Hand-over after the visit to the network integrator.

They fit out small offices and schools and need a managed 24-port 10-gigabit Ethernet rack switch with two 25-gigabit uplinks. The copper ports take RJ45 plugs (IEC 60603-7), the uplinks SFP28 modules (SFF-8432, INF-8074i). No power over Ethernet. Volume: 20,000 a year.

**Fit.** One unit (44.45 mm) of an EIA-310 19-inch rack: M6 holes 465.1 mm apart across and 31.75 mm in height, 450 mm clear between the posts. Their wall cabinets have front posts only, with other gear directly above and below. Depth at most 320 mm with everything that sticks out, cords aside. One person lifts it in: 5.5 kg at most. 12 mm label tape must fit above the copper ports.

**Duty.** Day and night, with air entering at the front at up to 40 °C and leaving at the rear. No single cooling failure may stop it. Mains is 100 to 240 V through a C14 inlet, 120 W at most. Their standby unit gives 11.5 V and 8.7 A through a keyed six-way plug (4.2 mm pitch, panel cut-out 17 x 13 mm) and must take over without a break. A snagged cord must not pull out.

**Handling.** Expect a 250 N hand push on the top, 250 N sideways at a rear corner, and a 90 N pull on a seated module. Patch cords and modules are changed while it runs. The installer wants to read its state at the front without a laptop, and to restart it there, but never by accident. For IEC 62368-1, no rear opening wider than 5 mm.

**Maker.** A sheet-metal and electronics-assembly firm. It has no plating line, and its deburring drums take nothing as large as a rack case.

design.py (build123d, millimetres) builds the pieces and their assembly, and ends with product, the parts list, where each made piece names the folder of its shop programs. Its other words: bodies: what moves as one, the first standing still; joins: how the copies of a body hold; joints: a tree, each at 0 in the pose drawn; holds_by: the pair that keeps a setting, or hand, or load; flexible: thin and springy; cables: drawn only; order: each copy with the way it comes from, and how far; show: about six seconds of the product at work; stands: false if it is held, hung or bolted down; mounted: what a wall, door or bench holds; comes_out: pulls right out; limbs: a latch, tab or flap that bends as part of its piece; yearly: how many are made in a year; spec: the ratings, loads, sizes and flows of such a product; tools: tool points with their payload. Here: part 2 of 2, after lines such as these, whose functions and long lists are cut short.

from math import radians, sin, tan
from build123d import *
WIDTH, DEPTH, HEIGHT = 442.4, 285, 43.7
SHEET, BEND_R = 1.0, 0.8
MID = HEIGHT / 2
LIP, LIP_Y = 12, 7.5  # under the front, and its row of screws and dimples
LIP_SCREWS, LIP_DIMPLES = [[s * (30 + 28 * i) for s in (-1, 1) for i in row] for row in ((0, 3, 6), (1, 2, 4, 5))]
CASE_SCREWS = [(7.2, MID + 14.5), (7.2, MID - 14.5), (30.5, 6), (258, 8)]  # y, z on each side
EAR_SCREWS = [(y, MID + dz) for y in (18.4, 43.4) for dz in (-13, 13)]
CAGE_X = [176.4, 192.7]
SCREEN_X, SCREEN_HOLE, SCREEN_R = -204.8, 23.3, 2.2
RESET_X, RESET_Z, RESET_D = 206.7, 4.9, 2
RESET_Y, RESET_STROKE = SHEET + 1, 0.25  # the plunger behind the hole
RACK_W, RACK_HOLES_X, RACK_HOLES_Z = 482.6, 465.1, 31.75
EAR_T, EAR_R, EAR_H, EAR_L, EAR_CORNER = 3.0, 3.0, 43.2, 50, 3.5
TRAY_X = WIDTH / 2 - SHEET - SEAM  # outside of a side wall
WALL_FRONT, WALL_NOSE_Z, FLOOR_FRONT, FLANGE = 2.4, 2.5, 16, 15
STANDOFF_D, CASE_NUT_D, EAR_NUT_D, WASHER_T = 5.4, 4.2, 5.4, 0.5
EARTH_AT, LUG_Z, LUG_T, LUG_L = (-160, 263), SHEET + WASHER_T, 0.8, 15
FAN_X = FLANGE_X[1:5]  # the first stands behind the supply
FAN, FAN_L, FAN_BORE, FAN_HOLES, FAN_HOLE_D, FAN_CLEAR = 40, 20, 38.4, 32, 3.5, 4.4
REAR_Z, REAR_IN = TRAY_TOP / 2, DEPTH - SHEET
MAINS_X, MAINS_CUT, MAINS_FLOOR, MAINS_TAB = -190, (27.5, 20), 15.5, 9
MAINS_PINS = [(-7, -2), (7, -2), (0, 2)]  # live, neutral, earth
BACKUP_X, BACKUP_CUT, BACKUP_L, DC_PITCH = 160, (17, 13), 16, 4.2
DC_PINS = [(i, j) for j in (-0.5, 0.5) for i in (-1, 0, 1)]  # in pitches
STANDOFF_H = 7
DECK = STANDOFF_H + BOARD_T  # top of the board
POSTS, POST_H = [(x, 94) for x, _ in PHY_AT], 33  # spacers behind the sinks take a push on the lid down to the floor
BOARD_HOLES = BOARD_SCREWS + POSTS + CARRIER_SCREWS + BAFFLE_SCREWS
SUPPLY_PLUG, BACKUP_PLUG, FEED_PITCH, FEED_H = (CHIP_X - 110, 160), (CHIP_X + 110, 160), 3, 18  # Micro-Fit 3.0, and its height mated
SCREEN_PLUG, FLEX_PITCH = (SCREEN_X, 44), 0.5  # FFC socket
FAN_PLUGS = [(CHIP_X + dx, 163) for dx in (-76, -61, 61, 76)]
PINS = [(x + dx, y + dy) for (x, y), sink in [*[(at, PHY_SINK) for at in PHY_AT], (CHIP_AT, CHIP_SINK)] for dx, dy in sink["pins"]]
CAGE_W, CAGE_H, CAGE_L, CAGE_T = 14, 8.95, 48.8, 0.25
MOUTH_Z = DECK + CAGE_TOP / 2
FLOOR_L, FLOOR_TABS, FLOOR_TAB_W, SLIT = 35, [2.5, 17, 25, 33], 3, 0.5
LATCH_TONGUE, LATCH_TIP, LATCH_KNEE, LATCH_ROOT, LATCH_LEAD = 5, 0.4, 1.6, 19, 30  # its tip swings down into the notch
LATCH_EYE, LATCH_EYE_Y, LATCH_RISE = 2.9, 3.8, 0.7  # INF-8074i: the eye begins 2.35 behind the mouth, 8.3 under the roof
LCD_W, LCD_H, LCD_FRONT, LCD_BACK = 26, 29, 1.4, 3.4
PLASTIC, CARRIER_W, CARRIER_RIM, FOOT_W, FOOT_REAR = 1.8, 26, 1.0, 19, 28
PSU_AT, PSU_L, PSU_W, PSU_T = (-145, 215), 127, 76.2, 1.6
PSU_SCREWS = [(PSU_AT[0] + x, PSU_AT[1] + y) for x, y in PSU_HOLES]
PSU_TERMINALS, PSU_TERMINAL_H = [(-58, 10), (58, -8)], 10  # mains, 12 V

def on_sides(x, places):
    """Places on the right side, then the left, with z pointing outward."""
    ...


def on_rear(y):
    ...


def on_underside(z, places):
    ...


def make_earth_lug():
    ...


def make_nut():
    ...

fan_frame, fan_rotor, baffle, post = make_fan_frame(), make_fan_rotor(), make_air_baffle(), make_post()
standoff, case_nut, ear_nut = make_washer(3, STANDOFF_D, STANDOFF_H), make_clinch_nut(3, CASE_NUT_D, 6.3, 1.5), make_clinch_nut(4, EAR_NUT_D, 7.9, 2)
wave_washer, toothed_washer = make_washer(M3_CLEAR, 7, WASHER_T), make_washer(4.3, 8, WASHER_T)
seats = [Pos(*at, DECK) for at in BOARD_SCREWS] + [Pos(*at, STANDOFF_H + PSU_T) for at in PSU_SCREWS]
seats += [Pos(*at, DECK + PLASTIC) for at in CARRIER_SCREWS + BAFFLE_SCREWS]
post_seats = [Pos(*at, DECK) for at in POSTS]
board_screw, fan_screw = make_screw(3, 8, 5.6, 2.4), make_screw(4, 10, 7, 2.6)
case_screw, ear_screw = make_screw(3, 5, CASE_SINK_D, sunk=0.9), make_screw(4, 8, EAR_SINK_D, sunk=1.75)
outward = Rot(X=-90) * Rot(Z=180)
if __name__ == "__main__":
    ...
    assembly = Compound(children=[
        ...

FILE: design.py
        *[Pos(*EARTH_AT, z) * toothed_washer for z in (SHEET, LUG_Z + LUG_T)],  # Toothed washer
        Pos(*EARTH_AT, LUG_Z) * make_earth_lug(),  # Earth lug-1
        Pos(*EARTH_AT, LUG_Z + LUG_T + WASHER_T) * make_nut(),  # Earth nut-1
        *[Pos(*at) * standoff for at in BOARD_HOLES + PSU_SCREWS],  # Standoff
        *[place * Rot(X=180) * ear_nut for place in on_sides(TRAY_X - SHEET, EAR_SCREWS)],  # Clinch nut

        *[place * Rot(X=180) * case_nut for place in on_sides(TRAY_X - SHEET, CASE_SCREWS)],  # Small clinch nut
        *[seat * wave_washer for seat in seats + post_seats],  # Wave washer
        *[seat * Pos(Z=WASHER_T) * post for seat in post_seats],  # Lid post
        *[seat * Pos(Z=WASHER_T) * board_screw for seat in seats],  # Board screw
        *[Pos(x, DEPTH, REAR_Z) * outward * at * fan_screw for x in FAN_X for at in GridLocations(FAN_HOLES, FAN_HOLES, 2, 2)],  # Fan screw
        *[place * case_screw for place in on_sides(WIDTH / 2, CASE_SCREWS) + on_rear(DEPTH) + on_underside(0, LIP_SCREWS)],  # Case screw
        *[place * ear_screw for place in on_sides(WIDTH / 2 + EAR_T, EAR_SCREWS)],  # Ear screw
    ])


def copies(name, last, first=1):
    return [f"{name}-{i}" for i in range(first, last + 1)]


def made(folder, material, finish, **more):
    return {"folder": folder, "material": material, "finish": finish, **more}


def threaded(name, d, pitch, start, end, male=True):
    return {"bought": name, "finish": "nickel", "material": "steel",
            "threads": [{"male": male, "d": d, "pitch": pitch, "from": [0, 0, start], "to": [0, 0, end]}]}


def wire(colour, d, *points):
    """A lead through points, each with the way it runs there."""
    return {"d": d, "finish": f"{colour} plastic", "through": [["case", list(at), list(way)] for at, way in points]}


def feed(plug, i, j):
    """The end of a 12 V lead: over its plug, and down through it."""
    x, y = plug[0] + i * FEED_PITCH, plug[1] + j * FEED_PITCH
    return ((x, y + 10 - 2 * j, DECK + FEED_H + 9 - 5 * j), FRONT), ((x, y, DECK + FEED_H), FALL), ((x, y, DECK + 8), FALL)


def put(names, way=(0, 0, 1), travel=50):
    return {"put": names, "from": list(way), "travel": travel}


def both_sides(name, count, travel, way=1):
    return [put(copies(name, count), (way, 0, 0), travel), put(copies(name, 2 * count, count + 1), (-way, 0, 0), travel)]


STEEL, SILVER = "galvanised steel DX51D", "#d6d7d9 paint"
JACK = "RJ45 jack 1 x 8, shielded, with 10GBASE-T magnetics and white lamps"
FAN_UNIT = "fan 40 x 20 12 V 2.8 W 14.8 CFM 310 Pa, 4-wire"
RESET_UNIT = "tactile switch, side push, 1.6 N, 12 V 50 mA"
STANDOFFS = len(BOARD_HOLES + PSU_SCREWS)
FRONT, REAR, RISE, FALL, RIGHT = (0, -1, 0), (0, 1, 0), (0, 0, 1), (0, 0, -1), (1, 0, 0)
PSU_IN, PSU_OUT = [(PSU_AT[0] + x, PSU_AT[1] + y) for x, y in PSU_TERMINALS]
PSU_TOP = STANDOFF_H + PSU_TERMINAL_H
FLAG_Y = DEPTH - MAINS_FLOOR - MAINS_TAB + 2

product = {
    "name": "24-port 10GbE rack switch",
    "yearly": 20000,
    "pieces": {
        "Tray": made("tray", STEEL, "zinc steel"),
        "Cover": made("cover", STEEL, SILVER),
        "Rack ear": made("rack_ear", "galvanised steel S350GD", SILVER),
        "Ear packing": made("ear_packing", STEEL, "zinc steel"),
        "Main board": made("main_board", "FR4", "green plastic"),
        "Cage shell": made("cage_shell", "phosphor bronze", "nickel"),
        "Cage floor": made("cage_floor", "phosphor bronze", "nickel", flexible=True),
        "Cage fingers": made("cage_fingers", "phosphor bronze", "nickel", flexible=True),
        "Light pipe": made("light_pipe", "PC", "frosted white clear"),
        "Dust plug": made("dust_plug", "TPE", "#464646 rubber"),
        "Screen carrier": made("screen_carrier", "PC-ABS V0", "black plastic"),
        "Air baffle": made("air_baffle", "PC-ABS V0", "black plastic"),
        "Air dam": made("air_dam", "foam", "black foam"),  # a flame-retardant grade
        "Switch heat sink": made("switch_sink", "aluminium 6063-T6", "black anodised aluminium"),
        "PHY heat sink": made("phy_sink", "aluminium 6063-T6", "black anodised aluminium"),
        "Switch thermal pad": made("switch_pad", "silicone", "grey rubber"),  # both pads are ceramic-filled, 6 W/mK
        "PHY thermal pad": made("phy_pad", "silicone", "grey rubber"),
        "Pin spring": made("pin_spring", "spring steel", "steel"),
        "Insulator": made("insulator", "PC V0", "black plastic"),
        "Jack housing": {"bought": JACK, "finish": "black plastic", "material": "PBT-GF30 V0", "grams": 60},
        "Jack shield": {"bought": JACK, "finish": "tin", "material": "brass", "grams": 10},
        "Jack fingers": {"bought": JACK, "finish": "tin", "material": "phosphor bronze", "grams": 0.4, "flexible": True},
        "Jack contacts": {"bought": JACK, "finish": "gold", "material": "phosphor bronze", "grams": 0.3},
        "Port lamp": {"bought": JACK, "finish": "white plastic", "material": "PC", "grams": 0.1},
        "Uplink connector": {"bought": "SFP28 host connector, 20 contacts at 0.8", "finish": "black plastic", "grams": 1},
        "Touch screen": {"bought": "touch display 1.3 inch 3.3 V 0.2 W with flex lead, 12 ways at 0.5", "finish": "#2a2845 plastic", "material": "glass", "grams": 4},
        "Reset switch": {"bought": RESET_UNIT, "finish": "steel", "grams": 0.2},
        "Reset plunger": {"bought": RESET_UNIT, "finish": "black plastic", "grams": 0.02},
        "Switch chip": {"bought": "Ethernet switch chip with processor, BGA-900, 18 W", "finish": "nickel", "grams": 12},
        "PHY chip": {"bought": "four-port 10GBASE-T PHY chip, BGA-324, 7.5 W", "finish": "nickel", "grams": 4},
        "Push pin": {"bought": "nylon push pin 3 x 17 for heat sinks", "finish": "white plastic", "material": "PA6", "grams": 0.2, "flexible": True},
        "Fan frame": {"bought": FAN_UNIT, "finish": "black plastic", "material": "PBT-GF30 V0", "grams": 25},
        "Fan rotor": {"bought": FAN_UNIT, "finish": "black plastic", "material": "PBT-GF30 V0", "grams": 10},
        "Power supply": {"bought": "open-frame power supply 100-240 V AC to 12 V 100 W, with fuse", "finish": "#b59a3c plastic", "grams": 330},
        "Mains inlet": {"bought": "IEC 60320 C14 inlet 250 V 10 A, snap-in for 1 mm sheet", "finish": "black plastic", "material": "PA6 V0", "grams": 9},
        "Backup inlet": {"bought": "DC socket 6-way 12 V 15 A (three contacts a pole), keyed, snap-in", "finish": "black plastic", "material": "PA6 V0", "grams": 5},
        "Earth stud": {"bought": "STUD M4x10"},
        "Toothed washer": {"bought": "toothed washer DIN 6798 M4", "finish": "zinc steel", "material": "steel", "grams": 0.2},
        "Earth lug": {"bought": "crimp ring terminal M4", "finish": "tin", "material": "copper", "grams": 1},
        "Earth nut": {"bought": "ISO4032 M4"},
        "Standoff": threaded("self-clinching standoff M3x7, barrel 5.4", 3, 0.5, STANDOFF_H, 0, male=False),
        "Lid post": threaded(f"hexagon spacer M3x{POST_H}, male-female", 3, 0.5, 0, -6),
        "Clinch nut": {"bought": "CLINCH M4"},
        "Small clinch nut": {"bought": "CLINCH M3"},
        "Wave washer": {"bought": "DIN137 M3"},
        "Board screw": {"bought": "ISO7045 M3x8"},
        "Fan screw": threaded("thread-forming screw for plastics 4 x 10, pan head, cross recess", 4, -1.8, 0, -10),
        "Case screw": threaded("countersunk screw M3x5, undercut head, cross recess, nylon patch", 3, 0.5, -0.9, -5),
        "Ear screw": threaded("countersunk screw M4x8, cross recess, DIN 965, nylon patch", 4, 0.7, -1.75, -8),
    },
    "bodies": {"case": ["Tray-1"], "reset": ["Reset plunger-1"],
               **{f"rotor {i}": [f"Fan rotor-{i}"] for i in range(1, 5)},
               **{f"plug {i}": [f"Dust plug-{i}"] for i in (1, 2)}},
    "joins": [
        # clinched: the sheet flows into a groove of each
        *[[name, "Tray-1", "press"] for name in copies("Standoff", STANDOFFS) + copies("Clinch nut", 8) + copies("Small clinch nut", 8) + ["Earth stud-1"]],
        *[[name, "Main board-1", "solder"] for name in copies("Jack shield", 3) + copies("Cage shell", 2)
          + copies("Uplink connector", 2) + copies("PHY chip", 6) + ["Switch chip-1", "Reset switch-1"]],
        *[[f"{name}-{i}", f"Cage shell-{i}", "weld"] for name in ("Cage floor", "Cage fingers") for i in (1, 2)],  # laser spots through the strip's nickel; the bronze has no zinc to boil off
        *[[name, "Main board-1", "snap"] for name in copies("Light pipe", 2) + copies("Push pin", len(PINS))],
        # the pads stick by their own tack, screen, insulator, dam and ear packing by tape
        *[[f"Ear packing-{i}", f"Rack ear-{i}", "glue"] for i in (1, 2)],
        *[[f"PHY thermal pad-{i}", f"PHY heat sink-{i}", "glue"] for i in range(1, 7)],
        ["Switch thermal pad-1", "Switch heat sink-1", "glue"],
        ["Touch screen-1", "Screen carrier-1", "glue"], ["Insulator-1", "Tray-1", "glue"], ["Air dam-1", "Tray-1", "glue"],
        ["Mains inlet-1", "Tray-1", "snap"], ["Backup inlet-1", "Tray-1", "snap"],
    ],
    "joints": [
        *[{"name": f"fan {i}", "type": "hinge", "on": "case", "moves": f"rotor {i}", "at": [x, REAR_IN - FAN_L / 2, REAR_Z], "axis": REAR}
          for i, x in enumerate(FAN_X, 1)],
        *[{"name": f"uplink {i}", "type": "slide", "on": "case", "moves": f"plug {i}", "at": [x, 0, MOUTH_Z], "axis": FRONT,
           "range": [0, 45], "comes_out": True, "holds_by": [f"Dust plug-{i}", f"Cage shell-{i}"]} for i, x in enumerate(CAGE_X, 1)],
        {"name": "reset", "type": "slide", "on": "case", "moves": "reset", "at": [RESET_X, RESET_Y, RESET_Z], "axis": REAR, "range": [0, RESET_STROKE]},
    ],

    # a module's bail bends the latch along its whole length, until the eye is 1.4 lower
    "limbs": [{"name": f"latch {i}", "of": f"Cage floor-{i}", "box": [[-LATCH_TONGUE / 2 - SLIT / 2, -1, -1], [LATCH_TONGUE / 2 + SLIT / 2, LATCH_ROOT - SLIT, 2]],
               "at": [x, LATCH_ROOT - SLIT, DECK + CAGE_T / 2], "axis": RIGHT, "range": [0, 5]} for i, x in enumerate(CAGE_X, 1)],

    # the leads end in crimped plugs and insulated flag terminals, fitted before the cover; the screen's strands are one flat flex
    "cables": [
        *[wire(colour, 2.4, ((MAINS_X - x, FLAG_Y, REAR_Z + z), RISE), (((MAINS_X - x + PSU_IN[0]) / 2, FLAG_Y - 14, 33 - dy / 2), FRONT),
               ((PSU_IN[0], PSU_IN[1] + dy, PSU_TOP), FALL))
          for colour, (x, z), dy in zip(("brown", "blue"), MAINS_PINS, (-4, 4))],
        wire("green", 2.4, ((MAINS_X, FLAG_Y, REAR_Z + MAINS_PINS[2][1]), FALL), ((MAINS_X, FLAG_Y, 13), FALL),
             ((EARTH_AT[0] - LUG_L, EARTH_AT[1], LUG_Z + 1.8), RIGHT)),
        *[wire("yellow" if j > 0 else "black", 1.8, ((PSU_OUT[0] + j * DC_PITCH, PSU_OUT[1] + i * DC_PITCH, PSU_TOP), RISE), *feed(SUPPLY_PLUG, i, j))
          for i, j in DC_PINS],
        *[wire("red" if j > 0 else "black", 1.8, ((BACKUP_X + i * DC_PITCH, DEPTH - BACKUP_L, REAR_Z - j * DC_PITCH), FRONT), *feed(BACKUP_PLUG, i, j))
          for i, j in DC_PINS],
        *[wire(colour, 1.2, ((x + 15.3 + 1.2 * i, REAR_IN - FAN_L, REAR_Z - 12.5), FRONT), ((px + 1.2 * i, REAR_IN - FAN_L - 12, 12), FRONT),
               ((px + 2.54 * (i - 1.5), py + 20, 24), FRONT), ((px + 2.54 * (i - 1.5), py, DECK + 8), FALL))
          for x, (px, py) in zip(FAN_X, FAN_PLUGS) for i, colour in enumerate(("black", "red", "yellow", "blue"))],
        *[wire("orange", FLEX_PITCH, ((x, 2.2, DECK + LCD_H), RISE), ((x, 8, DECK + LCD_H + 2.5), REAR), ((x, FOOT_REAR, MID), FALL),
               ((x, SCREEN_PLUG[1] - 3, DECK + 1), REAR)) for x in [SCREEN_X + (i - 5.5) * FLEX_PITCH for i in range(12)]],
    ],
    "order": [
        {"put": ["Tray-1"]},
        *both_sides("Clinch nut", 4, 10, -1), *both_sides("Small clinch nut", 4, 10, -1),
        put(copies("Standoff", STANDOFFS) + ["Earth stud-1"], FALL, 15),
        {"put": copies("Fan frame", 4) + copies("Fan rotor", 4), "path": [[0, -FLANGE - 1, 0], [0, 0, 50]]},
        put(copies("Fan screw", 16), REAR, 15),
        put(["Mains inlet-1", "Backup inlet-1"], REAR, 30),
        put(["Toothed washer-1"]), put(["Earth lug-1"]), put(["Toothed washer-2"]), put(["Earth nut-1"]),
        put(["Insulator-1", "Air dam-1"]), put(["Power supply-1"]),
        *[{"group": f"cage {i}", "steps": [{"put": [f"Cage shell-{i}"]}, put([f"Cage floor-{i}"], FALL, 10), put([f"Cage fingers-{i}"], FRONT, 15)]} for i in (1, 2)],
        # the barb keeps each spring on its pin
        *[{"group": f"pin {i}", "steps": [{"put": [f"Push pin-{i}"]}, put([f"Pin spring-{i}"], FALL, 25)]} for i in range(1, len(PINS) + 1)],
        {"group": "board", "steps": [
            {"put": ["Main board-1"]},
            put(["Reset switch-1", "Reset plunger-1"], FALL, 10),
            put(["Switch chip-1"] + copies("PHY chip", 6) + copies("Uplink connector", 2)),
            put(["@cage 1", "@cage 2"]),
            put(copies("Jack housing", 3) + copies("Jack shield", 3) + copies("Jack fingers", 3) + copies("Jack contacts", 24) + copies("Port lamp", 24)),
            put(copies("Light pipe", 2)),
            put(["Switch thermal pad-1"] + copies("PHY thermal pad", 6)),
            put(["Switch heat sink-1"] + copies("PHY heat sink", 6)),
            put([f"@pin {i}" for i in range(1, len(PINS) + 1)])]},
        put(["@board"]),
        put(["Screen carrier-1"] + copies("Air baffle", 2)), put(copies("Wave washer", STANDOFFS)),
        put(copies("Board screw", STANDOFFS - len(POSTS)) + copies("Lid post", len(POSTS))),
        put(["Touch screen-1"], FRONT, 10),
        {"put": ["Cover-1"], "path": [[0, -LIP - 1, 0], [0, 0, 50]]},
        *both_sides("Case screw", 4, 10), put(copies("Case screw", 16, 9), REAR, 10), put(copies("Case screw", 22, 17), FALL, 10),
        put(copies("Dust plug", 2), FRONT, 45),
        *both_sides("Rack ear", 1, 10), *both_sides("Ear screw", 4, 12),
        put(copies("Ear packing", 2), REAR, 15),
    ],
    "show": [
        {"light": True, "seconds": 1},
        {"move": {f"fan {i}": 1440 for i in range(1, 5)}, "seconds": 2, "steady": True},
        {"move": {"uplink 1": 45, "uplink 2": 45}, "seconds": 1.2},
        {"move": {"uplink 1": 0, "uplink 2": 0}, "seconds": 1.2},
        {"move": {"reset": RESET_STROKE}, "seconds": 0.3}, {"move": {"reset": 0}, "seconds": 0.3},
    ],
    "stands": False, "mounted": copies("Rack ear", 2),
    # the depth leaves out dust plugs, inlets and screw heads; it takes 100 to 240 V
    "spec": {
        "size": [RACK_W, DEPTH, HEIGHT], "grams": 4630, "volts": 230, "watts": 100,
        "mates": [["Rack ear-1", "rack 19 1U"], ["Jack housing-1", "RJ45 jack"], ["Cage shell-1", "SFP cage"],
                  ["Mains inlet-1", "C14"], ["Tray-1", "fan 40 seat"]],
        "swap": {"pull": FRONT, "grip": "Rack ear-1", "tools": True},
        "loads": [{"on": "Jack housing-2", "newtons": 30, "way": REAR}, {"on": "Uplink connector-1", "newtons": 18, "way": REAR},
                  {"on": "Cage floor-1", "newtons": 90, "way": FRONT, "at": [CAGE_X[0], LATCH_EYE_Y - LATCH_EYE / 2, DECK + CAGE_T / 2 + LATCH_RISE]},
                  {"on": "Cover-1", "newtons": 250, "way": RIGHT, "at": [-WIDTH / 2, DEPTH - FLANGE, MID]}],
        "air": {"in": FRONT, "watts": 100, "rise": 18, "inlet": 40},
    },
}
